Subject: Talking desk pet for the schools catalogue

Hello,

We sell electronics and robotics sets to schools and clubs from a catalogue. Teachers keep asking for a desk pet robot: a small OLED face that turns and nods above an open electronics base, listens, and talks back. We expect to sell 1,500 a year. It may cost us €45 to make, modules included.

It stands between a pupil's keyboard and screen, so it must work within 90 mm of width, 100 mm of depth and 125 mm of height, moving head and leads included. Keep it under 170 g, so the boxed robot stays in the cheap parcel rate. The face should turn and nod at least 40 degrees each way from straight ahead and level, and look from one side to the other in half a second. Children lean on things: the head must survive a hand pressing down with 50 N.

It runs indoors from one 3.7 V lithium cell, charged through USB-C, and should manage half an hour of talking and moving unplugged.

Our lessons are written for modules we already stock:
- ESP32-S3 N16R8 controller, 28 x 57 mm plus 6 mm of aerial, two rows of 22 pins 25.4 mm apart
- 0.96 inch display, 27.8 x 27.3 mm, holes on a 23.5 mm square, four pins
- INMP441 microphone, 14 mm round, six pins
- MAX98357A amplifier, 18.2 x 19.1 mm, seven pins

Pupils should see the boards, and swap modules and motors with hand tools and no soldering. Leads they unplug should not go back the wrong way.

We have a mill, a lathe, a router, a bench saw and both resin and filament printers. Firms nearby do moulding, casting, sheet metal, stamping, circuit boards, springs and finishing.

Regards,
Purchasing

**Design reasoning**

Left and right are as seen facing the screen. Heights are above the desk.

**1. What the hand and the desk ask for**

The robot carries only its own display, so its working loads are tiny. The hand sets the strength: 50 N down on the head, through every piece to the desk. I take it over the tilt axis. Nearer the screen, the head turns first. The swings are set at 45 degrees each way, to leave margin over 40.

**2. A face held on both sides**

The head could hang on the tilt drive's output alone. The 50 N would then act about 20 mm from that output: 50 x 0.020 = 1 N m on a small plastic servo cap. I use a U-shaped yoke instead, 35 mm between its arms. The servo's output is fixed to the left arm, and an acetal bush turns in the right one. The tilt servo's case nods with the head.

**3. The pan servo hangs upside down**

- Upright inside the base, it would need 12.2 x 32.2 mm where the 28 mm wide controller lies, so the base would grow by about 12 mm.
- Upright on the deck, its spline ends at 62.5 mm, and horn and yoke floor bring that to 66. The face needs 22 mm under the tilt axis at full nod, so the axis rises to 88 and the raised face to about 123 mm, 2 under the limit. The servo would also need its own bracket.
- Hung shaft down through the yoke's floor, it uses the space between the arms, and the floor is its bracket. The tilt axis is at 77.5 mm and the raised face reaches 112.

The spline sits in a cross horn screwed to an aluminium foot on the deck.

**4. Letting the face nod past its own neck**

Three shapes give 45 degrees down:
- The face plate has a 14.2 mm wide chin cutout round the 12.2 mm pan servo. A plain edge would hit the servo at about 23 degrees. The cutout leaves 0.9 mm at 45 and touches at about 49.
- The plate reaches 1 mm past the right arm's inner face, so that arm is set back low down. A straight arm would stop the nod at about 36 degrees.
- The head bracket's web ends 3 mm below the axis, and passes 0.7 mm above the pan servo.

There is no hard stop; software holds the limits.

**5. Two bought servos, far stronger than the motion needs**

- Tilt: 29 g about 10 mm ahead of the axis needs 0.029 x 9.81 x 0.010 = 0.003 N m.
- Pan: 55 g at about 20 mm is 2.2e-5 kg m². Turning 80 degrees in 0.5 s takes 22 rad/s², or 0.0005 N m, and a peak of 320 degrees/s.

A metal-gear micro servo holds 0.06 N m, peaks at 0.19 and runs at 600 degrees/s unloaded. I choose metal gears because children will turn the head by hand. Using the same servo twice means one type to buy.

**6. The cell lies under the controller**

A cell behind the controller would deepen the base by about 21 mm, and the whole robot from about 90 to 110 mm, over the limit. Beside it, the deck would span 20 mm more between its posts. So the 20 x 40 x 11 mm pouch is taped to the bottom plate, in a window of the carrier board, with 2.6 mm to swell below the controller. Controller, microphone and amplifier plug into sockets. The amplifier gets a 7.1 mm socket instead of 8.5, which leaves 2.2 mm between its terminal and the deck.

The base is 55 x 72 mm: two clear acrylic plates on four 25 mm brass standoffs, with the boards in view.

**7. The deck gives first**

With the press 4.5 mm ahead of the pan axis, the front posts carry 28 N. At the foot screws the 2 mm deck sees 28 x 21.5 / 33 = 18 MPa. Cast acrylic breaks at about 70, but hole edges can see up to three times the 18, or 54, which leaves little margin. Sag matters more. I estimate 1 to 1.6 mm, and the tip of the foot's rear right screw is only 1.7 mm above the controller's shield. That is too close for an estimate, so the deck must become 3 mm before release; the model still has 2. It would then sag about 0.3 times as much and see 8 MPa, for 5 g more.

**8. No moulds or dies**

At 1,500 a year, every €1,500 of tooling puts €1 on each robot in the first year. That rules out a moulded or cast head. Foot, yoke, bracket, face plate and horn plate share one 2 mm sheet, aluminium 5052-H32, which bends at a 2 mm inside radius. They weigh about 22 g. In steel they would weigh 64 g and the robot about 187 g, over the limit.

**9. Current for two servos starting together**

The cell gives 1.2 A in use, but 5 A with both servos stalled. A high-rate 800 mAh cell (10C, 8 A) bears that. A converter on the carrier makes 5.1 V for servos, amplifier and controller. A resettable fuse holds 3 A and trips by 6 A. These parts have still to be drawn on the carrier.

**10. Ten loose wires**

The leads hang behind the yoke, slip sideways into a slot in the deck's rear edge, and are tied below it. The display's lead is 160 mm long down to the tie; a full nod and turn take 110. Its plug at the display has no key, and turned round it would put 3.3 V on the data pin. So that plug is glued on, and pupils unplug only the keyed end. Keyed headers stand at the open left edge, where fingers reach them with the deck on. The cell's plug is at the rear.

**Making**

- Bottom plate, deck: laser-cut acrylic.
- Foot, face plate, horn plate: laser-cut aluminium; the foot is also drilled and tapped.
- Yoke, head bracket: laser-cut, bent, then reamed or drilled on the tilt axis, so bending errors do not shift it.
- Speaker holder, horn pad: printed PLA.
- Pivot bush: turned acetal.
- Carrier: two-layer FR4 board, with sockets and headers soldered on.
- Bought: servos and horns, modules, cell, speaker, connectors, standoffs, spacers, screws.

**Assembly**

1. Screw carrier and speaker holder to the bottom plate; fit speaker, cell, modules and standoffs.
2. Mount the display on the face plate, the face on the bracket, then the tilt servo. Push the lead's plug onto the display's pins, yellow on the left, and glue it to their strip.
3. Pass the pan servo's plug up through the yoke's window and screw its ears under the floor.
4. Lower the head between the arms, shift it left, and fit bush, horn, pad and horn plate with both servos at mid-travel.
5. Bolt the foot to the deck, screw the cross horn to the foot, set the gimbal on, drive the centre screw from below, and tie the leads.
6. Screw the deck down. Plug in the leads, the cell last. Trim both centres in software, since the spline steps by 18 degrees.

For service, unplug the leads and remove four deck screws. The gimbal lifts off with the deck and the modules pull out, the amplifier once the speaker's two wires are unscrewed from it.

**Check against the brief**

- 1,500 a year: met; no piece needs a mould or die.
- Space 90 x 100 x 125 mm: met at about 77 x 90 x 112 with the head sweeping and no charging cable plugged in. The loose leads set the rear limit. Ahead of the charging socket about 22 mm is left, too little for most straight plugs: purchasing must say whether the limit holds while charging, which would take an angled one.
- 170 g: met. I budgeted 130 g; the pieces add up to about 145 (bought units 71, made pieces 47, hardware and wire 27), which leaves 25 for the thicker deck and the carrier's undrawn parts.
- 40 degrees each way: met, 45 on both axes.
- Side to side in half a second: to be tested; torque and speed allow it.
- 50 N on the head: to be tested, once the deck is 3 mm. The pan servo has no thrust bearing, so the press goes through its output. At the screen, 28 mm ahead, the head yields at about 7 N, then turns until the face plate meets the pan servo. What they bear there has to be worked out; the yoke may need a stop.
- One 3.7 V cell, USB-C: cell and socket are in the model; the charger has still to be drawn on the carrier. Charging at 250 mA takes over three hours.
- Half an hour unplugged: to be tested; 0.8 Ah / 1.2 A = 40 minutes.
- Stocked modules: sizes and pin counts met; open until purchasing confirms that the display's pins run VCC, GND, SCL, SDA from the left. A display with GND first would get its supply reversed, and needs the carrier's first two display ways exchanged.
- Boards in view, swaps without soldering: met. Spare servos must come with our keyed plug crimped on, and spare displays with their own lead glued on. Each motor or display swap uses up a cable tie.
- Leads cannot go back wrong: missed in two places. The two servo plugs can be exchanged, and either also enters the display's wider header. Both servos and the display must get connectors that fit only their own headers, which makes two kinds of spare servo. A short plug enters a longer header of its own family, so this takes three families. Their types and places have still to be worked out: the three headers already fill 22.3 of the 24.9 mm between the amplifier and the carrier's corner notch, and a taller plug would crowd the leads that pass over it. The model doesn't have these connectors yet.
- €45: not costed; modules, pieces, carrier and labour have to be priced before release. Pieces without moulds or dies, one sheet thickness and one type of servo serve it.

design.py (build123d, millimetres) builds the pieces and their assembly, and ends with product, the parts list, where each made piece names the folder of its shop programs. Its other words: bodies: what moves as one, the first standing still; joins: how the copies of a body hold; joints: a tree, each at 0 in the pose drawn; cables: drawn only; order: each copy with the way it comes from, and how far; show: about six seconds of the product at work; in_place: wound, tied or threaded where it sits; yearly: how many are made in a year; spec: the ratings, loads, sizes and flows of such a product; drives: what moves each axis; tools: tool points with their payload. Part 1 of 2:

FILE: design.py
"""Desk pet: an OLED face on a two-servo aluminium gimbal, over an open acrylic electronics base."""

from build123d import *


UP = (Align.CENTER, Align.CENTER, Align.MIN)
DOWN = (Align.CENTER, Align.CENTER, Align.MAX)

PAN_POSE, TILT_POSE = 5, 22
PAN_SWING, TILT_SWING = 45, 45

# Holes and fasteners
M2, M25 = 2, 2.5
M2_CLEAR, M25_CLEAR = 2.2, 2.7
LEAD_IN = 0.3
PITCH = {M2: 0.4, M25: 0.45}
CAP_HEAD = {M2: (3.8, 2, 1.5), M25: (4.5, 2.5, 2)}  # ISO 4762: across, high, key
PAN_HEAD = {M2: (4, 1.6), M25: (5, 2.1)}  # ISO 7045: across, high
SMALL_PAN_HEAD = (3.5, 1.3)  # JIS B 1111 M2
WIDE_PAN_HEAD = (5, 1.8)  # M2 horn screw
WASHER = (6, 0.5)  # ISO 10673 M2.5, captive: across, thick
NUT = {M2: (4, 1.6), M25: (5, 2)}  # ISO 4032: across flats, high
NUT_CROWN = {M2: 0.6, M25: 0.75}  # ISO 10511
SQUARE_NUT = (4, 4, 1.2)  # DIN 562 M2

# Base plates and corner standoffs
BASE_W, BASE_D, BASE_R, BOTTOM_T, DECK_T = 55, 72, 3, 1.5, 2
POST_X, POST_Y, POST_L, POST_AF, POST_THREAD = 24.5, 33.5, 25, 4, 7
CORNERS = [(sx * POST_X, sy * POST_Y) for sy in (-1, 1) for sx in (-1, 1)]
BOTTOM_Z = CAP_HEAD[M25][1]
POST_Z = BOTTOM_Z + BOTTOM_T
DECK_Z = POST_Z + POST_L
DECK_TOP = DECK_Z + DECK_T
ACCESS_HOLE = 6  # for the pan centre screw and its driver
LEAD_WAY_AT, LEAD_WAY, LEAD_MOUTH, LEAD_MOUTH_R = (-12, 32), (8, 4), 3, 0.4  # open to the rear, so that the leads slip in sideways
BUNDLE, BUNDLE_R, TIE_W, TIE_T, TIE_HEAD = (7.2, 2.8), 0.8, 2.5, 1, (4, 4.5, 3.5)  # cable tie round the leads
DISPLAY_WIRE, SERVO_WIRE, CELL_WIRE, THIN_WIRE = 1.5, 1.1, 1.4, 0.8  # over the insulation; the cell's is AWG 20

# Carrier board
CARRIER_W, CARRIER_FRONT, PCB, CARRIER_NOTCH, CARRIER_R = 52, -33.5, 1.6, 3, 1
CARRIER_BACK = BASE_D / 2
CARRIER_LIFT = 2
CARRIER_Z = POST_Z + CARRIER_LIFT
CARRIER_TOP = CARRIER_Z + PCB
HOLDER_SCREWS = [(-16.2, 14.2), (-16.2, 20.2)]
BOARD_SCREWS = [(-22, -6.9), (16.7, -28), (18.7, 33)]
CARRIER_SCREWS = BOARD_SCREWS + HOLDER_SCREWS
SWITCH_AT, SWITCH_PEGS, SWITCH_PEG_HOLE = (-24.1, -18.5), 6.8, 0.9

# Pin headers and sockets on the 2.54 grid
GRID, PIN, PIN_HOLE, PIN_TAIL, PIN_REACH = 2.54, 0.64, 1, 2.4, 6
CONTACT_GRIP = 0.04
SOCKET_H, LOW_SOCKET_H, STRIP_H = 8.5, 7.1, 2.5  # the low socket keeps the amplifier's terminal clear of the deck
MODULE_Z = CARRIER_TOP + SOCKET_H + STRIP_H
AMP_Z = CARRIER_TOP + LOW_SOCKET_H + STRIP_H

# Plugs of the leads, all at the base's open edges: x, y and turn of each header, and what its ways carry from the first on
PAN_HEADER, TILT_HEADER, DISPLAY_HEADER, CELL_HEADER = (-21.5, 8.8, 0), (-23.8, 15.5, 90), (-23.8, 25.5, 90), (-13, 31.4, 180)
SERVO_WAYS, OLED_WAYS, CELL_WAYS = ("GND", "+5V", "PULSE"), ("+3V3", "GND", "SCL", "SDA"), ("CELL", "GND", "GND", "NTC")
PH_GRID, PH_PIN, PH_HOLE, PH_END, PH_D, PH_H, PH_OFFSET = 2, 0.5, 0.75, 1.95, 4.5, 6, 0.55  # JST PH
PH_WALL, PH_FLOOR, PH_KEY_END, PH_MATED = 0.6, 1.5, 0.5, 8
LOCK_SIZE, LOCK_BACK, LOCK_TAIL = (11.94, 6.9, 2), 2.73, 0.7  # Molex Pico-Lock 2.0, 205338-0004
LOCK_POCKET, LOCK_GRIP, LOCK_KEY = (9, 5, 1.5), 1.5, 0.6
LOCK_MOUTH = LOCK_BACK - LOCK_SIZE[1]

# Plug-in modules
CONTROLLER_AT, CONTROLLER_W, CONTROLLER_D, CONTROLLER_ROWS, CONTROLLER_PINS = (8.7, -0.5), 28, 57, 25.4, 22
RADIO_W, RADIO_D, RADIO_T, ANTENNA, SHIELD = 18, 25.5, 0.8, 6.2, (15.8, 17.6, 2.3)  # ESP32-S3-WROOM-1
LAMP_AT, LAMP_SIZE = (-5.3, -10), (5, 5, 1.6)
POWER_LAMP_AT, DATA_LAMP_AT, CHIP_LAMP = (4.3, -13), (1.1, -5.1), (1.6, 0.8, 0.6)
USB_W, USB_H, USB_D, USB_SHELL, USB_APART, USB_PROUD = 8.94, 3.26, 7.3, 0.3, 12.2, 0.5  # USB Type-C receptacle
USB_DIMPLE, USB_DIMPLES, USB_DIMPLE_Y, USB_TABS, USB_TAB = 0.9, 3.6, 2, 4.2, (0.5, 1.2, 1.6)
CHARGE_AT, CHARGE_AXIS = (6.7, -25.4), 3.4
# The raised socket's legs and contact tails, from which the carrier's lands are laid out
CHARGE_LEGS, CHARGE_LEG, CHARGE_SLOT = [(sx * (USB_W - USB_SHELL) / 2, y) for sx in (-1, 1) for y in (-0.8, 3)], 0.8, (0.6, 1.2)
CHARGE_TAILS, CHARGE_TAIL_Y, CHARGE_TAIL = {"B12": -2.6, "B9": -1.5, "A5": -0.5, "B5": 0.5, "A9": 1.5, "A12": 2.6}, 3.3, (0.5, 1)
MIC_AT, MIC_D, MIC_T, MIC_ROWS, MIC_PINS = (-13.9, -24.2), 14, 1, 7.62, 3
AMP_AT, AMP_W, AMP_D, AMP_EDGE, AMP_PINS = (-15.4, -11.5), 18.2, 19.1, 2, 7
TERMINAL, TERMINAL_PITCH, TERMINAL_ENTRY = (7.4, 6.5, 8), 3.5, 2.8
# The 112040 pouch lies on the bottom plate, in a window of the carrier, with 2.6 of room to swell under the controller
CELL_AT, CELL, CELL_PLAY, TAPE = (CONTROLLER_AT[0], 6.5), (20, 40, 11), 0.8, (16, 30, 1)
SOCKETS = {
    "controller": (CONTROLLER_PINS, [(CONTROLLER_AT[0] + s * CONTROLLER_ROWS / 2, CONTROLLER_AT[1], 90) for s in (-1, 1)]),
    "microphone": (MIC_PINS, [(MIC_AT[0] + s * MIC_ROWS / 2, MIC_AT[1], 90) for s in (-1, 1)]),
    "amplifier": (AMP_PINS, [(*AMP_AT, 0)]),
}

# Speaker, upright and facing the open left side, and its holder
SPEAKER_AT, SPEAKER = (-9.1, 16.6), (4.5, 18, 13)
HOLDER_WALL, HOLDER_PLAY, HOLDER_LIP, HOLDER_LUG, HOLDER_LUG_T = 1.2, 0.2, 1.4, 3, 2

# Micro servo of the MG90S pattern; heights from its bottom cover
SERVO_L, SERVO_W, SERVO_H, SERVO_CAP, SERVO_TIP = 22.8, 12.2, 24, 28, 31.5
SERVO_MID = SERVO_L / 2 - SERVO_W / 2
SERVO_SEAMS, SERVO_LEAD_Z, SERVO_OUTLET = (4, 17), 1.5, (4, 1.4)
EAR_Z, EAR_T, EAR_L, EAR_HOLES = 18, 2.5, 32.2, 27.8
EARS = [SERVO_MID + s * EAR_HOLES / 2 for s in (-1, 1)]
CAP_D, IDLER_D, IDLER_X = 11.8, 5.6, 6.2
CASE_SCREWS = [(SERVO_MID + sx * 9.9, sy * 4.6) for sx in (-1, 1) for sy in (-1, 1)]
SPLINE_D, SPLINE_ROOT, SPLINE_TEETH, SPLINE_THREAD = 4.8, 4.4, 20, 6.5
SERVO_PLAY = 0.2

# Horns
HORN_T, HUB_D, HUB_H, HUB_HOLE = 1.5, 6.9, 4.5, 7.1
HORN_ARM, CROSS_ARM, HORN_TIP, HORN_SCREW = 14.5, 8.5, 4, 7
CROSS_SCREWS = [(HORN_SCREW, 0), (0, HORN_SCREW), (-HORN_SCREW, 0), (0, -HORN_SCREW)]

# Gimbal sheet
SHEET, BEND_R = 2, 2

# Foot
FOOT_W, FOOT_D, FOOT_R, FOOT_LIFT = 32, 34, 2, 1.5
FOOT_NOTCH, FOOT_NOTCH_DEEP, FOOT_WAIST, FOOT_WAIST_DEEP = 15.6, 2, 6, 3
FOOT_X, FOOT_Y, FOOT_SLOT, FOOT_SCREW_L = 11.4, 12, 6, 10
FOOT_SCREWS = [(sx * FOOT_X, sy * FOOT_Y) for sy in (-1, 1) for sx in (-1, 1)]
FOOT_Z = DECK_TOP + FOOT_LIFT
FOOT_TOP = FOOT_Z + SHEET
PAN_SERVO_Z = FOOT_TOP + HORN_T + SERVO_TIP

# Yoke; its origin is on the pan axis, on top of the floor
FLOOR_TOP = PAN_SERVO_Z - EAR_Z + SHEET
TILT_Y, TILT_Z = -4.5, 77.5
AXIS_H = TILT_Z - FLOOR_TOP
ARM_LEFT, ARM_RIGHT, ARM_D, ARM_OVER, ARM_CHAMFER = -21.5, 13.5, 17, 7, 2.4
FLOOR_FRONT, FLOOR_BACK, ARM_ROOT = TILT_Y - ARM_D / 2, 6, 8
TONGUE_W, TONGUE_L, TONGUE_R, TONGUE_ROOT = 18, 33, 2.5, 1.5
TAIL_LEFT, TAIL_BACK = -8, 15.5  # the floor behind the servo
SETBACK_Y, SETBACK_LOW, SETBACK_HIGH, SETBACK_RELIEF = -3, 11, 22, 0.3  # the right arm stands back to let the face nod past it
PIVOT_HOLE = 5
LEAD_NOTCH_R = 0.5

# Horn plate and pad; their origin is on the tilt axis
PLATE_W, PLATE_OVER, PLATE_CHAMFER, PLATE_SHOULDER, PLATE_DROP, PLATE_TIP = 10, 3.5, 2, 3, 18, 6
PAD_T, PAD_D = 1.8, 7

# Head; its origin is on the tilt axis, and the face looks along -y
TILT_SERVO_X = ARM_LEFT - SHEET + SERVO_TIP
CHEEK_LEFT = TILT_SERVO_X - EAR_Z - EAR_T
CHEEK_RIGHT = TILT_SERVO_X + 0.8
WEB_Y = -(SERVO_W / 2 + BEND_R)
WEB_LOW, WEB_HIGH, WEB_R, FINGER_END, FINGER_RELIEF = -3, 13.5, 1, -7, 0.3
CHEEK_BACK, CHEEK_R = 5, 3
FACE_POST_L, FACE_POST_AF, FACE_POSTS = 8, 3.5, (4.5, 10.5)
FACE_Y = WEB_Y - SHEET - FACE_POST_L
FACE_Z, FACE_W, FACE_H, FACE_R = 5.5, 29, 33, 3
FACE_NOTCH, FACE_NOTCH_DEEP, FACE_WAIST, FACE_WAIST_DEEP, FACE_SLOT = 14.2, 7, 9, 3, 5.6
FACE_CHIN_DEEP = 11.5  # straddles the pan servo at a full nod

# Pivot bush
BUSH_D, BUSH_FLANGE_D, BUSH_FLANGE_T, BUSH_END_PLAY = PIVOT_HOLE - 0.1, 7, 0.8, 0.5
BUSH_L = ARM_RIGHT + BUSH_END_PLAY - CHEEK_RIGHT

# Display module
OLED_Z, OLED_W, OLED_H, OLED_T, OLED_R, OLED_HOLES, OLED_LIFT = 7.9, 27.8, 27.3, 1.2, 1.8, 23.5, 5
OLED_Y = FACE_Y - SHEET - OLED_LIFT
OLED_SCREWS = [(sx * OLED_HOLES / 2, sy * OLED_HOLES / 2) for sy in (-1, 1) for sx in (-1, 1)]
OLED_NOTCH, OLED_PINS, OLED_PIN_Y = (12.4, 3.6), len(OLED_WAYS), 12
GLASS, GLASS_LEDGE, GLASS_BASE = (26.7, 19.3, 1.45), 4.6, 0.7
FLEX_W, FLEX_BOND_W, FLEX_T, FLEX_DROP = 10.6, 14.6, 0.2, 12.6
FILM_T, TAB, TAB_AT = 0.1, (6, 7.8), (15.4, 5.3)
OLED_PLUG_L = 10


def row(count, pitch=GRID):
    """Places of a row of pins along x, about its middle."""
    return [((k - (count - 1) / 2) * pitch, 0) for k in range(count)]


def on_board(x, y, turn=0, z=CARRIER_TOP):
    return Location((x, y, z), (0, 0, turn))


def pins_of(place, count, pitch=GRID):
    """Where the pins of a header stand on the carrier."""
    return [tuple((on_board(*place) * Pos(p)).position)[:2] for p in row(count, pitch)]


def spline_outline(play=0.0):
    with BuildSketch() as spline:
        Polygon(*[Vector((SPLINE_ROOT if k % 2 else SPLINE_D) / 2 + play, 0).rotate(Axis.Z, 180 * k / SPLINE_TEETH) for k in range(2 * SPLINE_TEETH)], align=None)
    return spline.sketch


def u_section(left, right, height):
    """Sheet bent to a U between two inner faces; the inside of its back is at 0."""
    with BuildSketch() as u:
        for out, mode in ((SHEET, Mode.ADD), (0, Mode.SUBTRACT)):
            with Locations(((left + right) / 2, height - out)):
                RectangleRounded(right - left + 2 * out, 2 * height, BEND_R + out, mode=mode)
        with Locations((0, height)):
            Rectangle(4 * (right - left), 2 * height, align=(Align.CENTER, Align.MIN), mode=Mode.SUBTRACT)
    return u.sketch


# ---- Made pieces


def make_bottom_plate():
    with BuildPart() as plate:
        with BuildSketch():
            RectangleRounded(BASE_W, BASE_D, BASE_R)
            with Locations(CORNERS):
                Circle(M25_CLEAR / 2, mode=Mode.SUBTRACT)
            with Locations(CARRIER_SCREWS):
                Circle(M2_CLEAR / 2, mode=Mode.SUBTRACT)
        extrude(amount=BOTTOM_T)
    return plate.part


def make_deck():
    with BuildPart() as deck:
        with BuildSketch() as outline:
            RectangleRounded(BASE_W, BASE_D, BASE_R)
            with Locations(LEAD_WAY_AT):
                SlotOverall(*LEAD_WAY, mode=Mode.SUBTRACT)
                Rectangle(LEAD_MOUTH, BASE_D, align=(Align.CENTER, Align.MIN), mode=Mode.SUBTRACT)
            fillet([v for v in outline.vertices() if abs(v.X - LEAD_WAY_AT[0]) < LEAD_MOUTH / 2 + 0.1], LEAD_MOUTH_R)
            with Locations(CORNERS + FOOT_SCREWS):
                Circle(M25_CLEAR / 2, mode=Mode.SUBTRACT)
            Circle(ACCESS_HOLE / 2, mode=Mode.SUBTRACT)
        extrude(amount=DECK_T)
    return deck.part


def carrier_outline():
    with BuildSketch() as outline:
        with Locations((0, CARRIER_FRONT)):
            Rectangle(CARRIER_W, CARRIER_BACK - CARRIER_FRONT, align=(Align.CENTER, Align.MIN))
        with Locations([(x, y + y / POST_Y * CARRIER_NOTCH) for x, y in CORNERS]):
            RectangleRounded(2 * CARRIER_NOTCH, 4 * CARRIER_NOTCH, CARRIER_R, mode=Mode.SUBTRACT)
        with Locations(CELL_AT):
            RectangleRounded(CELL[0] + 2 * CELL_PLAY, CELL[1] + 2 * CELL_PLAY, CARRIER_R, mode=Mode.SUBTRACT)
    return outline.sketch


def make_carrier():
    with BuildPart() as board:
        extrude(carrier_outline(), amount=PCB, dir=(0, 0, 1))
        with BuildSketch():
            with Locations(CARRIER_SCREWS):
                Circle(M2_CLEAR / 2)
            with Locations([p for count, places in SOCKETS.values() for place in places for p in pins_of(place, count)]):
                Circle(PIN_HOLE / 2)
            with Locations(pins_of(PAN_HEADER, 3, PH_GRID) + pins_of(TILT_HEADER, 3, PH_GRID) + pins_of(DISPLAY_HEADER, OLED_PINS, PH_GRID)):
                Circle(PH_HOLE / 2)
            with Locations(CHARGE_AT), Locations(CHARGE_LEGS):
                SlotOverall(CHARGE_SLOT[1], CHARGE_SLOT[0], rotation=90)
            with Locations(SWITCH_AT), GridLocations(0, SWITCH_PEGS, 1, 2):
                Circle(SWITCH_PEG_HOLE / 2)
        extrude(amount=PCB, mode=Mode.SUBTRACT)
    return board.part


def make_speaker_holder():
    """A pocket that the speaker drops into, open toward its front; the origin is under the speaker."""
    t, w = SPEAKER[0] + HOLDER_PLAY, SPEAKER[1] + 2 * HOLDER_PLAY
    screws = [(x - SPEAKER_AT[0], y - SPEAKER_AT[1]) for x, y in HOLDER_SCREWS]
    lug_start, lug_end = screws[0][0] - HOLDER_LUG, -SPEAKER[0] / 2 - HOLDER_PLAY - HOLDER_WALL / 2
    lug_low, lug_high = screws[0][1] - HOLDER_LUG, screws[1][1] + HOLDER_LUG
    with BuildPart() as holder:
        with BuildSketch():
            with Locations((-HOLDER_PLAY / 2, 0)):
                RectangleRounded(t + 2 * HOLDER_WALL, w + 2 * HOLDER_WALL, 0.8)
        extrude(amount=HOLDER_WALL + SPEAKER[2])
        with Locations((-HOLDER_PLAY / 2, 0, HOLDER_WALL)):
            Box(t, w, SPEAKER[2], align=UP, mode=Mode.SUBTRACT)
        chamfer(holder.faces().sort_by(Axis.Z)[-1].inner_wires()[0].edges(), LEAD_IN)
        with Locations((-t / 2, 0, HOLDER_WALL + HOLDER_LIP)):
            Box(t, w - 2 * HOLDER_LIP, SPEAKER[2], align=UP, mode=Mode.SUBTRACT)
        with BuildSketch() as lug:
            with Locations((lug_start, lug_low)):
                Rectangle(lug_end - lug_start, lug_high - lug_low, align=(Align.MIN, Align.MIN))
            fillet(lug.vertices().group_by(Axis.X)[0], HOLDER_LUG - 1)
            with Locations(screws):
                Circle(M2_CLEAR / 2 + 0.1, mode=Mode.SUBTRACT)
        extrude(amount=HOLDER_LUG_T)
    return holder.part


def make_foot():
    with BuildPart() as foot:
        with BuildSketch() as outline:
            RectangleRounded(FOOT_W, FOOT_D, FOOT_R)
            with PolarLocations(FOOT_D / 2, 2, start_angle=90):
                Polygon((0, -FOOT_NOTCH / 2), (0, FOOT_NOTCH / 2), (-FOOT_NOTCH_DEEP, FOOT_NOTCH / 2 - FOOT_NOTCH_DEEP),
                        (-FOOT_NOTCH_DEEP, FOOT_NOTCH_DEEP - FOOT_NOTCH / 2), align=None, mode=Mode.SUBTRACT)
            with PolarLocations(FOOT_W / 2, 2):
                RectangleRounded(2 * FOOT_WAIST_DEEP, FOOT_WAIST, FOOT_R, mode=Mode.SUBTRACT)
            fillet([v for v in outline.vertices() if abs(v.X) < FOOT_X or (abs(v.X) > FOOT_W / 2 - 0.1 and abs(v.Y) < FOOT_WAIST)], 0.9)
            with GridLocations(2 * FOOT_X, 2 * FOOT_Y - FOOT_SLOT, 2, 2):
                SlotCenterToCenter(FOOT_SLOT, M25_CLEAR, rotation=90, mode=Mode.SUBTRACT)
        extrude(amount=SHEET)
        Hole(M25_CLEAR / 2)  # for the centre screw
        with Locations(CROSS_SCREWS):
            Hole(M2 / 2)
    return foot.part


def make_yoke():
    top, back = AXIS_H + ARM_OVER, TILT_Y + ARM_D / 2
    with BuildPart() as yoke:
        extrude(Plane.XZ.offset(-FLOOR_FRONT) * u_section(ARM_LEFT, ARM_RIGHT, top), amount=FLOOR_BACK - FLOOR_FRONT, dir=(0, 1, 0))
        with BuildSketch(Plane.YZ):
            Polygon((FLOOR_BACK, ARM_ROOT), (FLOOR_BACK, top), (back - ARM_CHAMFER, top), (back, top - ARM_CHAMFER), align=None)
            Polygon((FLOOR_FRONT, top - ARM_CHAMFER), (FLOOR_FRONT + ARM_CHAMFER, top), (FLOOR_FRONT, top), align=None)
        extrude(amount=ARM_RIGHT - ARM_LEFT, both=True, mode=Mode.SUBTRACT)
        with BuildSketch(Plane.YZ.offset(ARM_RIGHT - BEND_R - SETBACK_RELIEF)):
            Polygon((FLOOR_FRONT, -SHEET), (SETBACK_Y, -SHEET), (SETBACK_Y, SETBACK_LOW), (FLOOR_FRONT, SETBACK_HIGH), align=None)
        extrude(amount=ARM_RIGHT, mode=Mode.SUBTRACT)
        # A tongue in front and a wider tail behind carry the pan servo's ears
        tail_right = ARM_RIGHT - BEND_R - SETBACK_RELIEF
        with BuildSketch() as floor:
            with Locations((0, -SERVO_MID)):
                RectangleRounded(TONGUE_W, TONGUE_L, TONGUE_R)
            Polygon((TAIL_LEFT - TAIL_BACK + FLOOR_BACK, FLOOR_BACK), (tail_right, FLOOR_BACK), (tail_right, TAIL_BACK), (TAIL_LEFT, TAIL_BACK), align=None)
            fillet(floor.vertices().group_by(Axis.Y)[-1], TONGUE_R)
        extrude(amount=-SHEET)
        fillet([e for e in yoke.edges().filter_by(Axis.Z) if abs(abs(e.center().X) - TONGUE_W / 2) < 0.01 and abs(e.center().Y - FLOOR_FRONT) < 0.01], TONGUE_ROOT)
        with BuildSketch():
            with Locations((0, -SERVO_MID)):
                RectangleRounded(SERVO_W + 2 * SERVO_PLAY, SERVO_L + 2 * SERVO_PLAY, 0.8)
            with Locations((0, -EARS[1])):
                Circle(M2 / 2)
            # The servo's lead comes up through a notch; this runs into the rear ear's hole, which therefore takes a nut
            with Locations((0, SERVO_W / 2)):
                RectangleRounded(SERVO_OUTLET[0] + 2 * SERVO_PLAY, 2 * (SERVO_OUTLET[1] + 2 * SERVO_PLAY), LEAD_NOTCH_R)
            with Locations((0, -EARS[0])):
                Circle(M2_CLEAR / 2)
                Rectangle(M2_CLEAR, M2_CLEAR, align=(Align.CENTER, Align.MAX))
        extrude(amount=-SHEET, mode=Mode.SUBTRACT)
        # Seats on the tilt axis, each led in from outside
        for x, way, d in ((ARM_LEFT - SHEET, -1, HUB_HOLE), (ARM_RIGHT + SHEET, 1, PIVOT_HOLE)):
            with Locations(Plane((x, TILT_Y, AXIS_H), z_dir=(way, 0, 0))):
                CounterSinkHole(d / 2, d / 2 + LEAD_IN, depth=SHEET, counter_sink_angle=90)
        with Locations(Plane((ARM_LEFT, TILT_Y, AXIS_H - HORN_SCREW), z_dir=(1, 0, 0))):
            Hole(M2 / 2, depth=SHEET)
    return yoke.part


def make_horn_plate():
    with BuildPart() as plate:
        with BuildSketch() as outline:
            side = [(PLATE_W / 2 - PLATE_CHAMFER, PLATE_OVER), (PLATE_W / 2, PLATE_OVER - PLATE_CHAMFER), (PLATE_W / 2, -PLATE_SHOULDER), (PLATE_TIP / 2, -PLATE_DROP)]
            Polygon(*[(-x, y) for x, y in side], *side[::-1], align=None)
            fillet(outline.vertices().group_by(Axis.Y)[0], PLATE_TIP / 3)
            Circle(M25_CLEAR / 2, mode=Mode.SUBTRACT)
            with Locations((0, -HORN_SCREW)):
                Circle(M2_CLEAR / 2, mode=Mode.SUBTRACT)
        extrude(amount=SHEET)
    return plate.part


def make_horn_pad():
    with BuildPart() as pad:
        with BuildSketch():
            with Locations((0, -HORN_SCREW / 2)):
                SlotCenterToCenter(HORN_SCREW, PAD_D, rotation=90)
            Circle(M25_CLEAR / 2 + 0.1, mode=Mode.SUBTRACT)
            with Locations((0, -HORN_SCREW)):
                Circle(M2_CLEAR / 2 + 0.1, mode=Mode.SUBTRACT)
        extrude(amount=PAD_T)
    return pad.part


def make_head_bracket():
    """A U round the tilt servo: two fingers on the left take its ears, the right cheek takes the pivot."""
    low, high = SERVO_MID - EAR_L / 2, SERVO_MID + EAR_L / 2
    with BuildPart() as bracket:
        extrude(Pos(0, WEB_Y, low) * u_section(CHEEK_LEFT, CHEEK_RIGHT, SERVO_W / 2 - WEB_Y), amount=EAR_L, dir=(0, 0, 1))
        with BuildSketch(Plane.XZ):
            with Locations((FINGER_END, WEB_HIGH)):
                RectangleRounded(EAR_L, EAR_L, WEB_R, align=(Align.MIN, Align.MIN))
            with Locations((FINGER_END, WEB_LOW)):
                RectangleRounded(EAR_L, EAR_L, WEB_R, align=(Align.MIN, Align.MAX))
            with Locations((CHEEK_LEFT + BEND_R + FINGER_RELIEF, SERVO_MID)):
                Rectangle(EAR_L, SERVO_L + 2 * SERVO_PLAY, align=(Align.MAX, Align.CENTER))
            with Locations([(0, z) for z in FACE_POSTS]):
                Circle(M2_CLEAR / 2)
        extrude(amount=EAR_L, both=True, mode=Mode.SUBTRACT)
        fillet([e for e in bracket.edges().filter_by(Axis.Y) if abs(e.center().X - FINGER_END) < 0.01 and not low + 0.1 < e.center().Z < high - 0.1], WEB_R)
        with Locations((CHEEK_RIGHT, CHEEK_BACK, 0)):
            Box(2 * SHEET, SERVO_W, 2 * EAR_L, align=(Align.CENTER, Align.MIN, Align.CENTER), mode=Mode.SUBTRACT)
        fillet([e for e in bracket.edges().filter_by(Axis.X) if e.center().X > 0 and abs(e.center().Y - CHEEK_BACK) < 0.01], CHEEK_R)
        with Locations([Plane((x, 0, z), z_dir=(1, 0, 0)) for x, z in [(CHEEK_LEFT, z) for z in EARS] + [(CHEEK_RIGHT + SHEET, 0)]]):
            Hole(M2 / 2, depth=SHEET)
    return bracket.part


def make_face_plate():
    top_screw = OLED_Z + OLED_HOLES / 2 - FACE_Z
    with BuildPart() as plate:
        with BuildSketch() as outline:
            RectangleRounded(FACE_W, FACE_H, FACE_R)
            for y, deep in ((FACE_H / 2, FACE_NOTCH_DEEP), (-FACE_H / 2, FACE_CHIN_DEEP)):
                with Locations((0, y)):
                    RectangleRounded(FACE_NOTCH, 2 * deep, 1.5, mode=Mode.SUBTRACT)
            with GridLocations(FACE_W, 0, 2, 1):
                RectangleRounded(2 * FACE_WAIST_DEEP, FACE_WAIST, 1.5, mode=Mode.SUBTRACT)
            mouths = [v for v in outline.vertices() if (abs(v.Y) > FACE_H / 2 - 0.1 and abs(v.X) < FACE_NOTCH / 2 + 0.1) or (abs(v.X) > FACE_W / 2 - 0.1 and abs(v.Y) < FACE_WAIST)]
            fillet(mouths, 0.8)
            with GridLocations(OLED_HOLES, 2 * top_screw - FACE_SLOT, 2, 2):
                SlotCenterToCenter(FACE_SLOT, M2_CLEAR, rotation=90, mode=Mode.SUBTRACT)
            with Locations([(0, z - FACE_Z) for z in FACE_POSTS]):
                Circle(M2_CLEAR / 2, mode=Mode.SUBTRACT)
        extrude(amount=SHEET)
    return plate.part


def make_pivot_bush():
    """Clamped to the head bracket, and turning in the yoke's right arm; the flange is on z = 0."""
    with BuildPart() as bush:
        Cylinder(BUSH_FLANGE_D / 2, BUSH_FLANGE_T, align=DOWN)
        Cylinder(BUSH_D / 2, BUSH_L, align=UP)
        chamfer(bush.edges().filter_by(GeomType.CIRCLE).sort_by(Axis.Z)[-1], LEAD_IN)
        Hole(M2_CLEAR / 2)
    return bush.part


# ---- Bought: servo and horns


def make_servo_case():
    """The output is on the z axis, the bottom cover on z = 0, the motor toward +x."""
    with BuildPart() as case:
        with BuildSketch():
            with Locations((SERVO_MID, 0)):
                RectangleRounded(SERVO_L, SERVO_W, 0.8)
        extrude(amount=SERVO_H)
        fillet(case.edges().group_by(Axis.Z)[0] + case.edges().group_by(Axis.Z)[-1], 0.3)
        with BuildSketch([Plane.XY.offset(z) for z in SERVO_SEAMS]):
            with Locations((SERVO_MID, 0)):
                Rectangle(SERVO_L + 1, SERVO_W + 1)
                RectangleRounded(SERVO_L - 0.3, SERVO_W - 0.3, 0.7, mode=Mode.SUBTRACT)
        extrude(amount=0.2, mode=Mode.SUBTRACT)
        with BuildSketch(Plane.XY.offset(EAR_Z)):
            with Locations((SERVO_MID, 0)):
                RectangleRounded(EAR_L, SERVO_W, 0.8)
                with GridLocations(EAR_L, 0, 2, 1):
                    Rectangle(EAR_L - EAR_HOLES, 1.1, mode=Mode.SUBTRACT)
            with Locations([(x, 0) for x in EARS]):
                Circle(M2_CLEAR / 2, mode=Mode.SUBTRACT)
        extrude(amount=EAR_T)
        with BuildSketch(Plane.XY.offset(SERVO_H)):
            Circle(CAP_D / 2)
            with Locations((IDLER_X / 2, 0)):
                SlotCenterToCenter(IDLER_X, IDLER_D)
        extrude(amount=SERVO_CAP - SERVO_H)
        chamfer(case.edges().group_by(Axis.Z)[-1], 0.3)
        # Bush and room of the output gear
        with Locations((0, 0, SERVO_H)):
            Cylinder(SPLINE_D / 2 + 0.05, SERVO_CAP - SERVO_H, align=UP, mode=Mode.SUBTRACT)
            Cylinder(CAP_D / 2 - 1, 2.6, align=UP, mode=Mode.SUBTRACT)
        # Case screws
        with Locations(CASE_SCREWS):
            Cylinder(1.1, 0.8, align=UP, mode=Mode.SUBTRACT)
            with Locations((0, 0, 0.1)):
                Cylinder(0.95, 0.8, align=UP)
                for turn in (0, 90):
                    Box(1.3, 0.3, 0.8, rotation=(0, 0, turn), mode=Mode.SUBTRACT)
        # Lead outlet
        with Locations((-SERVO_W / 2, 0, SERVO_LEAD_Z)):
            Box(1, *SERVO_OUTLET, mode=Mode.SUBTRACT)
    return case.part


def make_servo_output():
    with BuildPart() as output:
        with Locations((0, 0, SERVO_H + 0.05)):
            Cylinder(CAP_D / 2 - 1.2, 2.5, align=UP)
            Cylinder(SPLINE_D / 2, SERVO_CAP - SERVO_H + 0.3, align=UP)
        extrude(Pos(0, 0, SERVO_CAP) * spline_outline(), amount=SERVO_TIP - SERVO_CAP, dir=(0, 0, 1))
        with Locations((0, 0, SERVO_TIP)):
            Hole(M25 / 2, depth=SPLINE_THREAD)
    return output.part


def horn(arms, length, *holes):
    """A servo horn, its outer face on z = 0; the hub has the servo's 20-tooth spline."""
    with BuildPart() as part:
        with BuildSketch():
            with PolarLocations(0, arms, start_angle=-90):
                Polygon((0, -HUB_D / 2 + 0.4), (length, -HORN_TIP / 2), (length, HORN_TIP / 2), (0, HUB_D / 2 - 0.4), align=None)
            with PolarLocations(length, arms, start_angle=-90):
                Circle(HORN_TIP / 2)
            for places, d in holes:
                with Locations(places):
                    Circle(d / 2, mode=Mode.SUBTRACT)
        extrude(amount=HORN_T)
        Cylinder(HUB_D / 2, HUB_H, align=UP)
        chamfer(part.edges().sort_by(Axis.Z)[-1], LEAD_IN)
        extrude(Pos(0, 0, HORN_T) * spline_outline(0.02), amount=HUB_H, dir=(0, 0, 1), mode=Mode.SUBTRACT)
        Hole(M25_CLEAR / 2)
    return part.part


def make_pan_horn():
    return horn(4, CROSS_ARM, (CROSS_SCREWS, M2_CLEAR))


def make_tilt_horn():
    return horn(1, HORN_ARM, ([(0, -HORN_SCREW)], M2_CLEAR), ([(0, -y) for y in (10, 12, 14)], 1))


# ---- Bought: display; the back of its board is on z = 0


def make_display_board():
    with BuildPart() as board:
        with BuildSketch():
            RectangleRounded(OLED_W, OLED_H, OLED_R)
            with Locations((0, -OLED_H / 2)):
                RectangleRounded(OLED_NOTCH[0], 2 * OLED_NOTCH[1], 0.8, mode=Mode.SUBTRACT)
            for x, y in OLED_SCREWS:
                with Locations((x - 0.5 * x / abs(x), y)):
                    SlotCenterToCenter(1, M2_CLEAR, mode=Mode.SUBTRACT)
            with Locations((0, OLED_PIN_Y)), Locations(row(OLED_PINS)):
                Circle(PIN_HOLE / 2, mode=Mode.SUBTRACT)
        extrude(amount=OLED_T)
        # Regulator and passives on the back
        with Locations((8, 5)):
            Box(2.9, 1.6, 1.1, align=DOWN)
        with Locations((-3, 4)), GridLocations(2.2, 3, 6, 2):
            Box(0.8, 1.6, 0.8, align=DOWN)
    return board.part


def make_display_glass():
    with BuildPart() as glass:
        with Locations((0, 0, OLED_T)):
            Box(GLASS[0], GLASS[1], GLASS_BASE, align=UP)
        with Locations((0, GLASS_LEDGE / 2, OLED_T)):
            Box(GLASS[0], GLASS[1] - GLASS_LEDGE, GLASS[2], align=UP)
    return glass.part


def make_display_flex():
    """Bonded to the glass's ledge, and folded through the notch to the back of the board."""
    front = OLED_T + GLASS_BASE
    with BuildPart() as flex:
        with BuildSketch(Plane.YZ):
            for out, mode in ((FLEX_T, Mode.ADD), (0, Mode.SUBTRACT)):
                with Locations((0, front / 2)):
                    SlotOverall(2 * (FLEX_DROP - FLEX_T + out), front + 2 * out, mode=mode)
            with Locations((GLASS_LEDGE - GLASS[1] / 2 - 0.2, 0)):
                Rectangle(OLED_H, OLED_H, align=(Align.MIN, Align.CENTER), mode=Mode.SUBTRACT)
        extrude(amount=FLEX_W / 2, both=True)
        with Locations((0, (GLASS_LEDGE - GLASS[1]) / 2, front)):
            Box(FLEX_BOND_W, GLASS_LEDGE - 0.4, 0.5, align=UP)
    return flex.part


def make_display_tab():
    """Pull tab of the screen's protective film."""
    with BuildPart() as tab:
        with BuildSketch(Plane.XY.offset(OLED_T + GLASS[2])) as outline:
            with Locations(TAB_AT):
                Rectangle(*TAB)
            fillet(outline.vertices().group_by(Axis.X)[-1], 0.9)
        extrude(amount=FILM_T)
    return tab.part


def header_strip(count):
    """The moulded strip of a pin header, under z = 0."""
    with BuildPart() as strip:
        with BuildSketch():
            with Locations(row(count)):
                RectangleRounded(GRID + 0.2, GRID, 0.5)
            Rectangle(count * GRID, GRID, mode=Mode.INTERSECT)
            with Locations(row(count)):
                Rectangle(PIN, PIN, mode=Mode.SUBTRACT)
        extrude(amount=-STRIP_H)
    return strip.part


def header_pin(board):
    """One pin, with its solder cone on a board of that thickness."""
    with BuildPart() as pin:
        with Locations((0, 0, board + 1.1)):
            Box(PIN, PIN, board + 1.1 + STRIP_H + PIN_REACH, align=DOWN)
        with Locations((0, 0, board)):
            Cone(0.9, 0.5, 0.8, align=UP)
    return pin.part


def pin_row(count, board):
    """A header's pins as one piece."""
    with BuildPart() as pins:
        with Locations(row(count)):
            add(header_pin(board))
    return pins.part


def make_display_strip():
    return header_strip(OLED_PINS)


def make_display_pins():
    return pin_row(OLED_PINS, OLED_T)


def make_display_plug():
    """Four crimp housings side by side; the mouth is on z = 0."""
    with BuildPart() as plug:
        with BuildSketch():
            with Locations(row(OLED_PINS)):
                RectangleRounded(GRID + 0.1, GRID, 0.3)
            with Locations(row(OLED_PINS)):
                Rectangle(PIN, PIN - CONTACT_GRIP, mode=Mode.SUBTRACT)
        extrude(amount=-OLED_PLUG_L)
        with Locations((0, 0, -OLED_PLUG_L)), Locations(row(OLED_PINS)):
            Box(1.8, 1.8, 2, align=UP, mode=Mode.SUBTRACT)
        with Locations((0, GRID / 2, -2.5)), Locations(row(OLED_PINS)):
            Box(1.4, 0.6, 2, mode=Mode.SUBTRACT)
    return plug.part


# ---- Bought: plug-in modules; the underside of each board is on z = 0


def make_controller_board():
    rows = [Location((s * CONTROLLER_ROWS / 2, 0), 90) for s in (-1, 1)]
    with BuildPart() as board:
        with BuildSketch():
            RectangleRounded(CONTROLLER_W, CONTROLLER_D, 1)
            with Locations(rows), Locations(row(CONTROLLER_PINS)):
                Circle(PIN_HOLE / 2, mode=Mode.SUBTRACT)
        extrude(amount=PCB)
        with Locations(rows):
            add(header_strip(CONTROLLER_PINS))
        with Locations((0, CONTROLLER_D / 2 + ANTENNA - RADIO_D / 2, PCB)):
            Box(RADIO_W, RADIO_D, RADIO_T, align=UP)
        # Regulator, serial bridge, boot and reset buttons
        for x, y, size in ((-4.5, 2, (6.5, 3.5, 1.6)), (5, -15.5, (3, 3, 0.9)), (7, -7.5, (4, 3, 1.5)), (7, -2, (4, 3, 1.5))):
            with Locations((x, y, PCB)):
                Box(*size, align=UP)
        with Locations((7, -7.5, PCB), (7, -2, PCB)):
            Cylinder(0.9, 2.1, align=UP)
        with Locations((-5.5, -17, PCB)), Locations(row(3)):
            Box(1.2, 2, 0.9, align=UP)
    return board.part


def make_controller_pins():
    return pin_row(CONTROLLER_PINS, PCB)


def make_controller_shield():
    with BuildPart() as shield:
        with Locations((0, CONTROLLER_D / 2 - SHIELD[1] / 2 - 0.5, PCB + RADIO_T)):
            Box(*SHIELD, align=UP)
        fillet(shield.edges().group_by(Axis.Z)[-1], 0.3)
    return shield.part


def make_controller_lamp():
    with BuildPart() as lamp:
        with Locations((*LAMP_AT, PCB)):
            Box(*LAMP_SIZE, align=UP)
        with Locations((*LAMP_AT, PCB + LAMP_SIZE[2])):
            Hole(2, depth=0.3)
    return lamp.part


def make_chip_lamp():
    with BuildPart() as lamp:
        Box(*CHIP_LAMP, align=UP)
        chamfer(lamp.edges().filter_by(Axis.Y).group_by(Axis.Z)[-1], CHIP_LAMP[2] / 2)
    return lamp.part


def usb_shell():
    """USB Type-C receptacle on z = 0, its mouth toward -y."""
    with BuildPart() as socket:
        with BuildSketch(Plane.XZ.offset(USB_D / 2)):
            with Locations((0, USB_H / 2)):
                SlotOverall(USB_W, USB_H)
        extrude(amount=-USB_D)
        with BuildSketch(Plane.XZ.offset(USB_D / 2)):
            with Locations((0, USB_H / 2)):
                SlotOverall(USB_W - 2 * USB_SHELL, 2.56)
                Rectangle(6.69, 0.7, mode=Mode.SUBTRACT)
        extrude(amount=-6.2, mode=Mode.SUBTRACT)
        with Locations((0, USB_DIMPLE_Y, USB_H)), Locations(row(2, USB_DIMPLES)):
            Cone(USB_DIMPLE / 4, USB_DIMPLE / 2, USB_SHELL / 2, align=DOWN, mode=Mode.SUBTRACT)
    return socket.part


def make_usb_socket():
    with BuildPart() as socket:
        add(usb_shell())
        with Locations((0, 0.5)), GridLocations(USB_W, USB_TABS, 2, 2):
            Box(*USB_TAB, align=UP)
    return socket.part


def make_charge_socket():
    """A raised receptacle, so that the plug clears the carrier's front edge."""
    with BuildPart() as socket:
        with Locations((0, 0, CHARGE_AXIS - USB_H / 2)):
            add(usb_shell())
        with Locations((0, 1, 0)):
            Box(USB_W, USB_D - 2, CHARGE_AXIS - USB_H / 2 + USB_SHELL, align=UP)
        with Locations(CHARGE_LEGS):
            Box(USB_SHELL, CHARGE_LEG, PCB, align=DOWN)
        with Locations([(x, CHARGE_TAIL_Y) for x in CHARGE_TAILS.values()]):
            Box(*CHARGE_TAIL, CHARGE_AXIS, align=UP)
    return socket.part


def make_microphone_board():
    rows = [Location((s * MIC_ROWS / 2, 0), 90) for s in (-1, 1)]
    with BuildPart() as board:
        with BuildSketch():
            Circle(MIC_D / 2)
            with Locations(rows), Locations(row(MIC_PINS)):
                Circle(PIN_HOLE / 2, mode=Mode.SUBTRACT)
        extrude(amount=MIC_T)
        with Locations(rows):
            add(header_strip(MIC_PINS))
        with Locations((0, -0.5, MIC_T)):
            Box(3.8, 4.7, 1, align=UP)
        with Locations((0, 4, MIC_T)), Locations(row(2, 2)):
            Box(0.8, 1.6, 0.8, align=UP)
        with Locations((0, -1, 0)):
            Hole(0.4, depth=MIC_T)  # sound port
    return board.part


def make_microphone_pins():
    return pin_row(MIC_PINS, MIC_T)


def make_amplifier_board():
    with BuildPart() as board:
        with BuildSketch():
            with Locations((0, AMP_D / 2 - AMP_EDGE)):
                RectangleRounded(AMP_W, AMP_D, 1)
            with Locations(row(AMP_PINS)):
                Circle(PIN_HOLE / 2, mode=Mode.SUBTRACT)
        extrude(amount=PCB)
        add(header_strip(AMP_PINS))
        with Locations((0, 6, PCB)):
            Box(3, 3, 0.8, align=UP)
            with GridLocations(4, 3, 4, 2):
                Box(0.8, 1.6, 0.8, align=UP)
    return board.part


def make_amplifier_pins():
    return pin_row(AMP_PINS, PCB)


def make_amplifier_terminal():
    back = AMP_D - AMP_EDGE
    with BuildPart() as block:
        with Locations((0, back - TERMINAL[1] / 2, PCB)):
            Box(*TERMINAL, align=UP)
        chamfer(block.edges().filter_by(Axis.X).group_by(Axis.Z)[-1], 1)
        with Locations((0, back - TERMINAL[1] / 2, PCB + TERMINAL[2])), Locations(row(2, TERMINAL_PITCH)):
            Hole(1.3, depth=1.5)
        with Locations((0, back, PCB + TERMINAL_ENTRY)), Locations(row(2, TERMINAL_PITCH)):
            Box(2.2, 5, 2.2, mode=Mode.SUBTRACT)
    return block.part


def make_speaker():
    with BuildPart() as speaker:
        Box(*SPEAKER, align=UP)
        fillet(speaker.edges().filter_by(Axis.X), 1.5)
        with BuildSketch(Plane.YZ.offset(-SPEAKER[0] / 2)):
            with Locations((0, SPEAKER[2] / 2)):
                RectangleRounded(SPEAKER[1] - 4, SPEAKER[2] - 4, 3)
        extrude(amount=0.6, mode=Mode.SUBTRACT)
    return speaker.part


def make_cell():
    with BuildPart() as cell:
        Box(*CELL, align=UP)
        fillet(cell.edges(), 1.5)
    return cell.part


def make_cell_tape():
    with BuildPart() as tape:
        Box(*TAPE, align=UP)
    return tape.part


# ---- Bought: sockets, headers and plugs; z = 0 is the top of the carrier


def socket_strip(count, height=SOCKET_H):
    with BuildPart() as strip:
        Box(count * GRID, GRID, height, align=UP)
        with Locations(row(count)):
            Box(PIN, 0.4, PIN_TAIL, align=DOWN)
            with Locations((0, 0, height)):
                Box(PIN, PIN - CONTACT_GRIP, PIN_REACH + 0.5, align=DOWN, mode=Mode.SUBTRACT)
    return strip.part


def make_controller_socket():
    return socket_strip(CONTROLLER_PINS)


def make_microphone_socket():
    return socket_strip(MIC_PINS)


def make_amplifier_socket():
    return socket_strip(AMP_PINS, LOW_SOCKET_H)


def keyed_header(count):
    """The slot in its wall lets the plug in one way only."""
    span = (count - 1) * PH_GRID
    with BuildPart() as header:
        with Locations((0, -PH_OFFSET)):
            Box(span + 2 * PH_END, PH_D, PH_H, align=UP)
        with Locations((0, -PH_OFFSET, PH_FLOOR)):
            Box(span + 2 * (PH_END - PH_WALL), PH_D - 2 * PH_WALL, PH_H, align=UP, mode=Mode.SUBTRACT)
            Box(span - 2 * PH_KEY_END, PH_D, PH_H, align=(Align.CENTER, Align.MIN, Align.MIN), mode=Mode.SUBTRACT)
        with Locations((0, 0, -PIN_TAIL)), Locations(row(count, PH_GRID)):
            Box(PH_PIN, PH_PIN, PIN_TAIL + PH_H - 1, align=UP)
    return header.part


def keyed_plug(count):
    span = (count - 1) * PH_GRID
    with BuildPart() as plug:
        with Locations((0, -PH_OFFSET, PH_FLOOR)):
            Box(span + 2 * (PH_END - PH_WALL), PH_D - 2 * PH_WALL, PH_MATED - PH_FLOOR, align=UP)
            Box(span - 2 * PH_KEY_END - 0.2, PH_D / 2, PH_MATED - PH_FLOOR, align=(Align.CENTER, Align.MIN, Align.MIN))
        with Locations((0, -PH_OFFSET, PH_MATED)):
            Box(span + 2 * PH_END, PH_D, 1, align=DOWN)  # rim to grip
        with Locations((0, 0, PH_FLOOR)), Locations(row(count, PH_GRID)):
            Box(PH_PIN, PH_PIN - CONTACT_GRIP, PH_H - PH_FLOOR, align=UP, mode=Mode.SUBTRACT)
    return plug.part


def make_servo_header():
    return keyed_header(3)


def make_servo_plug():
    return keyed_plug(3)


def make_display_header():
    return keyed_header(OLED_PINS)


def make_display_lead_plug():
    return keyed_plug(OLED_PINS)


def make_cell_header():
    """It lies flat, with its mouth toward -y; the rib in its pocket lets the plug in one way only."""
    ways, axis = row(len(CELL_WAYS), PH_GRID), LOCK_SIZE[2] / 2
    with BuildPart() as header:
        with Locations((0, LOCK_MOUTH)):
            Box(*LOCK_SIZE, align=(Align.CENTER, Align.MIN, Align.MIN))
        with Locations((0, LOCK_MOUTH, axis)):
            Box(*LOCK_POCKET, align=(Align.CENTER, Align.MIN, Align.CENTER), mode=Mode.SUBTRACT)
        with Locations((LOCK_POCKET[0] / 2, LOCK_MOUTH, axis + LOCK_POCKET[2] / 2)):
            Box(LOCK_KEY, LOCK_POCKET[1], LOCK_KEY, align=(Align.MAX, Align.MIN, Align.MAX))
        with Locations((0, LOCK_BACK, axis)), Locations(ways):
            Box(PH_PIN, LOCK_POCKET[1], PH_PIN, align=(Align.CENTER, Align.MAX, Align.CENTER))
        with Locations((0, LOCK_BACK)), Locations(ways):
            Box(PH_PIN, LOCK_TAIL, PH_PIN, align=(Align.CENTER, Align.MIN, Align.MIN))
    return header.part


def make_cell_plug():
    axis = LOCK_SIZE[2] / 2
    with BuildPart() as plug:
        with Locations((0, LOCK_MOUTH, axis)):
            Box(*LOCK_POCKET, align=(Align.CENTER, Align.MIN, Align.CENTER))
            Box(LOCK_SIZE[0], LOCK_GRIP, LOCK_SIZE[2], align=(Align.CENTER, Align.MAX, Align.CENTER))
        with Locations((LOCK_POCKET[0] / 2, LOCK_MOUTH, axis + LOCK_POCKET[2] / 2)):
            Box(LOCK_KEY, LOCK_POCKET[1], LOCK_KEY, align=(Align.MAX, Align.MIN, Align.MAX), mode=Mode.SUBTRACT)
        with Locations((0, LOCK_MOUTH + 1, axis)), Locations(row(len(CELL_WAYS), PH_GRID)):
            Box(PH_PIN, LOCK_POCKET[1], PH_PIN - CONTACT_GRIP, align=(Align.CENTER, Align.MIN, Align.CENTER), mode=Mode.SUBTRACT)
    return plug.part


def make_lead_tie():
    """Drawn tight round the leads and cut short; z = 0 is the edge that stops against the deck."""
    with BuildPart() as tie:
        with BuildSketch():
            RectangleRounded(BUNDLE[0] + 2 * TIE_T, BUNDLE[1] + 2 * TIE_T, BUNDLE_R + TIE_T)
            RectangleRounded(*BUNDLE, BUNDLE_R, mode=Mode.SUBTRACT)
        extrude(amount=-TIE_W)
        with Locations((BUNDLE[0] / 2, 0)):
            Box(*TIE_HEAD, align=(Align.MIN, Align.CENTER, Align.MAX))
    return tie.part


# ---- Bought: screws, nuts, standoffs and spacers


def cap_screw(d, length):
    across, high, key = CAP_HEAD[d]
    with BuildPart() as screw:
        Cylinder(across / 2, high, align=UP)
        fillet(screw.edges().sort_by(Axis.Z)[-1], 0.15 * d)
        Cylinder(d / 2, length, align=DOWN)
        chamfer(screw.edges().sort_by(Axis.Z)[0], 0.12 * d)
        with BuildSketch(Plane.XY.offset(high)):
            RegularPolygon(key / 2, 6, major_radius=False)
        extrude(amount=-0.55 * high, mode=Mode.SUBTRACT)
    return screw.part


def make_foot_screw():
    """Its washer spans the foot's slot, and its tip stays 1.7 above the controller's shield."""
    with BuildPart() as screw:
        with Locations((0, 0, WASHER[1])):
            add(cap_screw(M25, FOOT_SCREW_L))
        Cylinder(WASHER[0] / 2, WASHER[1], align=UP)
    return screw.part

def pan_screw(d, length, head=None):
    across, high = head or PAN_HEAD[d]
    with BuildPart() as screw:
        Cylinder(across / 2, high, align=UP)
        fillet(screw.edges().sort_by(Axis.Z)[-1], 0.55 * high)
        Cylinder(d / 2, length, align=DOWN)
        chamfer(screw.edges().sort_by(Axis.Z)[0], 0.12 * d)
        with Locations((0, 0, high)):
            for turn in (0, 90):
                Box(0.5 * across, 0.12 * across, 0.6 * high, rotation=(0, 0, turn), align=DOWN, mode=Mode.SUBTRACT)
    return screw.part


def nut(d):
    flats, high = NUT[d]
    with BuildPart() as part:
        Cylinder(0.58 * flats, high, align=UP)
        chamfer(part.edges().filter_by(GeomType.CIRCLE), 0.075 * flats)
        with BuildSketch():
            RegularPolygon(flats / 2, 6, major_radius=False)
        extrude(amount=high, mode=Mode.INTERSECT)
        Hole(d / 2)
    return part.part


def lock_nut(d):
    flats, high = NUT[d]
    with BuildPart() as part:
        add(nut(d))
        with Locations((0, 0, high)):
            Cone(0.47 * flats, 0.4 * flats, NUT_CROWN[d], align=UP)
        Hole(d / 2)
    return part.part


def make_square_nut():
    with BuildPart() as part:
        Box(*SQUARE_NUT, align=UP)
        Hole(M2 / 2)
    return part.part


def standoff(d, flats, length, thread):
    with BuildPart() as post:
        with BuildSketch():
            RegularPolygon(flats / 2, 6, major_radius=False)
        extrude(amount=length)
        with Locations((0, 0, 0), (0, 0, length)):
            Hole(d / 2, depth=thread)
    return post.part


def spacer(bore, across, length):
    with BuildPart() as tube:
        Cylinder(across / 2, length, align=UP)
        Hole(bore / 2)
    return tube.part


# ---- Places

YOKE = Location((0, 0, 0), (0, 0, PAN_POSE))
HEAD = YOKE * Location((0, TILT_Y, TILT_Z), (-TILT_POSE, 0, 0))
FLIP = Rot(180, 0, 0)


def facing(x, y, z, way, x_dir=None):
    """A place whose z points that way."""
    return Plane((x, y, z), x_dir=x_dir, z_dir=way).location


LEFT, RIGHT, FRONT, BACK, ABOVE, BELOW = (-1, 0, 0), (1, 0, 0), (0, -1, 0), (0, 1, 0), (0, 0, 1), (0, 0, -1)
PAN_SERVO = facing(0, 0, PAN_SERVO_Z, BELOW, FRONT)
TILT_SERVO = facing(TILT_SERVO_X, 0, 0, LEFT, ABOVE)
HORN_X = ARM_LEFT - SHEET - HORN_T
PLATE_X = HORN_X - PAD_T - SHEET
DISPLAY = HEAD * facing(0, OLED_Y, OLED_Z, FRONT, RIGHT)
CONTROLLER = on_board(*CONTROLLER_AT, z=MODULE_Z)
MICROPHONE = on_board(*MIC_AT, z=MODULE_Z)
AMPLIFIER = on_board(*AMP_AT, z=AMP_Z)
POUCH = on_board(*CELL_AT, z=POST_Z + TAPE[2])
LEAD_TIE = on_board(*LEAD_WAY_AT, z=DECK_Z)

if __name__ == "__main__":
    servo_case, servo_output = make_servo_case(), make_servo_output()
    corner_screw, m2_nut, foot_nut = cap_screw(M25, 6), lock_nut(M2), lock_nut(M25)
    corner_post, face_post = standoff(M25, POST_AF, POST_L, POST_THREAD), standoff(M2, FACE_POST_AF, FACE_POST_L, FACE_POST_L / 2)
    carrier_screw, holder_screw, carrier_spacer = pan_screw(M2, 8), pan_screw(M2, 10), spacer(M2_CLEAR, 4, CARRIER_LIFT)
    foot_screw, foot_spacer = make_foot_screw(), spacer(M25_CLEAR, 5, FOOT_LIFT)
    display_screw, display_spacer = pan_screw(M2, 12, SMALL_PAN_HEAD), spacer(M2_CLEAR, 4, OLED_LIFT)
    ear_screw, post_screw, horn_screw = pan_screw(M2, 5), pan_screw(M2, 5), pan_screw(M2, 4)
    controller_socket, microphone_socket, usb_socket = make_controller_socket(), make_microphone_socket(), make_usb_socket()
    controller_pins, microphone_pins, chip_lamp = make_controller_pins(), make_microphone_pins(), make_chip_lamp()
    servo_header, servo_plug = make_servo_header(), make_servo_plug()
    servos = [YOKE * PAN_SERVO, HEAD * TILT_SERVO]

    assembly = Compound(children=[
        Pos(0, 0, BOTTOM_Z) * make_bottom_plate(),  # Bottom plate-1
        Pos(0, 0, DECK_Z) * make_deck(),  # Deck-1
        LEAD_TIE * make_lead_tie(),  # Lead tie-1
        *[Pos(x, y, POST_Z) * corner_post for x, y in CORNERS],  # Corner standoff
        *[Pos(x, y, BOTTOM_Z) * FLIP * corner_screw for x, y in CORNERS],  # Corner screw
        *[Pos(x, y, DECK_TOP) * corner_screw for x, y in CORNERS],  # Corner screw
        Pos(0, 0, CARRIER_Z) * make_carrier(),  # Carrier-1
        *[Pos(x, y, POST_Z) * carrier_spacer for x, y in CARRIER_SCREWS],  # Carrier spacer
        *[Pos(x, y, BOTTOM_Z) * FLIP * carrier_screw for x, y in BOARD_SCREWS],  # Carrier screw
        *[Pos(x, y, BOTTOM_Z) * FLIP * holder_screw for x, y in HOLDER_SCREWS],  # Holder screw
        *[on_board(x, y) * m2_nut for x, y in BOARD_SCREWS],  # Carrier nut
        *[on_board(x, y, z=CARRIER_TOP + HOLDER_LUG_T) * m2_nut for x, y in HOLDER_SCREWS],  # Carrier nut
        *[on_board(*place) * controller_socket for place in SOCKETS["controller"][1]],  # Controller socket
        *[on_board(*place) * microphone_socket for place in SOCKETS["microphone"][1]],  # Microphone socket
        on_board(*AMP_AT) * make_amplifier_socket(),  # Amplifier socket-1
        *[on_board(*place) * servo_header for place in (PAN_HEADER, TILT_HEADER)],  # Servo header
        *[on_board(*place) * servo_plug for place in (PAN_HEADER, TILT_HEADER)],  # Servo plug
        on_board(*DISPLAY_HEADER) * make_display_header(),  # Display header-1
        on_board(*DISPLAY_HEADER) * make_display_lead_plug(),  # Display lead plug-1
        on_board(*CELL_HEADER) * make_cell_header(),  # Cell header-1
        on_board(*CELL_HEADER) * make_cell_plug(),  # Cell plug-1
        on_board(*CHARGE_AT) * make_charge_socket(),  # Charge socket-1
        on_board(*CELL_AT, z=POST_Z) * make_cell_tape(),  # Cell tape-1
        POUCH * make_cell(),  # Cell-1
        on_board(*SPEAKER_AT) * make_speaker_holder(),  # Speaker holder-1
        on_board(*SPEAKER_AT, z=CARRIER_TOP + HOLDER_WALL) * make_speaker(),  # Speaker-1
        CONTROLLER * make_controller_board(),  # Controller board-1
        *[on_board(*place, z=MODULE_Z) * controller_pins for place in SOCKETS["controller"][1]],  # Controller pins
        CONTROLLER * make_controller_shield(),  # Controller shield-1
        CONTROLLER * make_controller_lamp(),  # Controller lamp-1
        CONTROLLER * Pos(*POWER_LAMP_AT, PCB) * chip_lamp,  # Controller power lamp-1
        CONTROLLER * Pos(*DATA_LAMP_AT, PCB) * chip_lamp,  # Controller data lamp-1
        *[CONTROLLER * Pos(x, (USB_D - CONTROLLER_D) / 2 - USB_PROUD, PCB) * usb_socket for x, _ in row(2, USB_APART)],  # Controller port
        MICROPHONE * make_microphone_board(),  # Microphone board-1
        *[on_board(*place, z=MODULE_Z) * microphone_pins for place in SOCKETS["microphone"][1]],  # Microphone pins
        AMPLIFIER * make_amplifier_board(),  # Amplifier board-1
        AMPLIFIER * make_amplifier_pins(),  # Amplifier pins-1
        AMPLIFIER * make_amplifier_terminal(),  # Amplifier terminal-1
        Pos(0, 0, FOOT_Z) * make_foot(),  # Foot-1
        *[Pos(x, y, DECK_TOP) * foot_spacer for x, y in FOOT_SCREWS],  # Foot spacer
        *[Pos(x, y, FOOT_TOP) * foot_screw for x, y in FOOT_SCREWS],  # Foot screw
        *[Pos(x, y, DECK_Z) * FLIP * foot_nut for x, y in FOOT_SCREWS],  # Foot nut
        Pos(0, 0, FOOT_TOP) * make_pan_horn(),  # Pan horn-1
        *[Pos(x, y, FOOT_TOP + HORN_T) * horn_screw for x, y in CROSS_SCREWS],  # Pan horn screw
        Pos(0, 0, FOOT_Z) * FLIP * pan_screw(M25, 8),  # Pan centre screw-1
        *[place * servo_case for place in servos],  # Servo case
        facing(0, 0, PAN_SERVO_Z, BELOW, RIGHT) * servo_output,  # Servo output-1
        YOKE * facing(TILT_SERVO_X, TILT_Y, TILT_Z, LEFT, BACK) * servo_output,  # Servo output-2
        *[servos[1] * Pos(x, 0, EAR_Z) * FLIP * ear_screw for x in EARS],  # Ear screw
        servos[0] * Pos(EARS[1], 0, EAR_Z + EAR_T) * ear_screw,  # Ear screw-3
        servos[0] * Pos(EARS[0], 0, EAR_Z + EAR_T) * pan_screw(M2, 8),  # Rear ear screw-1
        YOKE * Pos(0, -EARS[0], FLOOR_TOP) * make_square_nut(),  # Rear ear nut-1
        YOKE * Pos(0, 0, FLOOR_TOP) * make_yoke(),  # Yoke-1
        YOKE * facing(HORN_X, TILT_Y, TILT_Z, RIGHT, BACK) * make_tilt_horn(),  # Tilt horn-1
        YOKE * facing(HORN_X - PAD_T, TILT_Y, TILT_Z, RIGHT, BACK) * make_horn_pad(),  # Horn pad-1
        YOKE * facing(PLATE_X, TILT_Y, TILT_Z, RIGHT, BACK) * make_horn_plate(),  # Horn plate-1
        YOKE * facing(PLATE_X, TILT_Y, TILT_Z, LEFT) * pan_screw(M25, 10),  # Tilt centre screw-1
        YOKE * facing(PLATE_X, TILT_Y, TILT_Z - HORN_SCREW, LEFT) * pan_screw(M2, 8, WIDE_PAN_HEAD),  # Tilt horn screw-1
        HEAD * make_head_bracket(),  # Head bracket-1
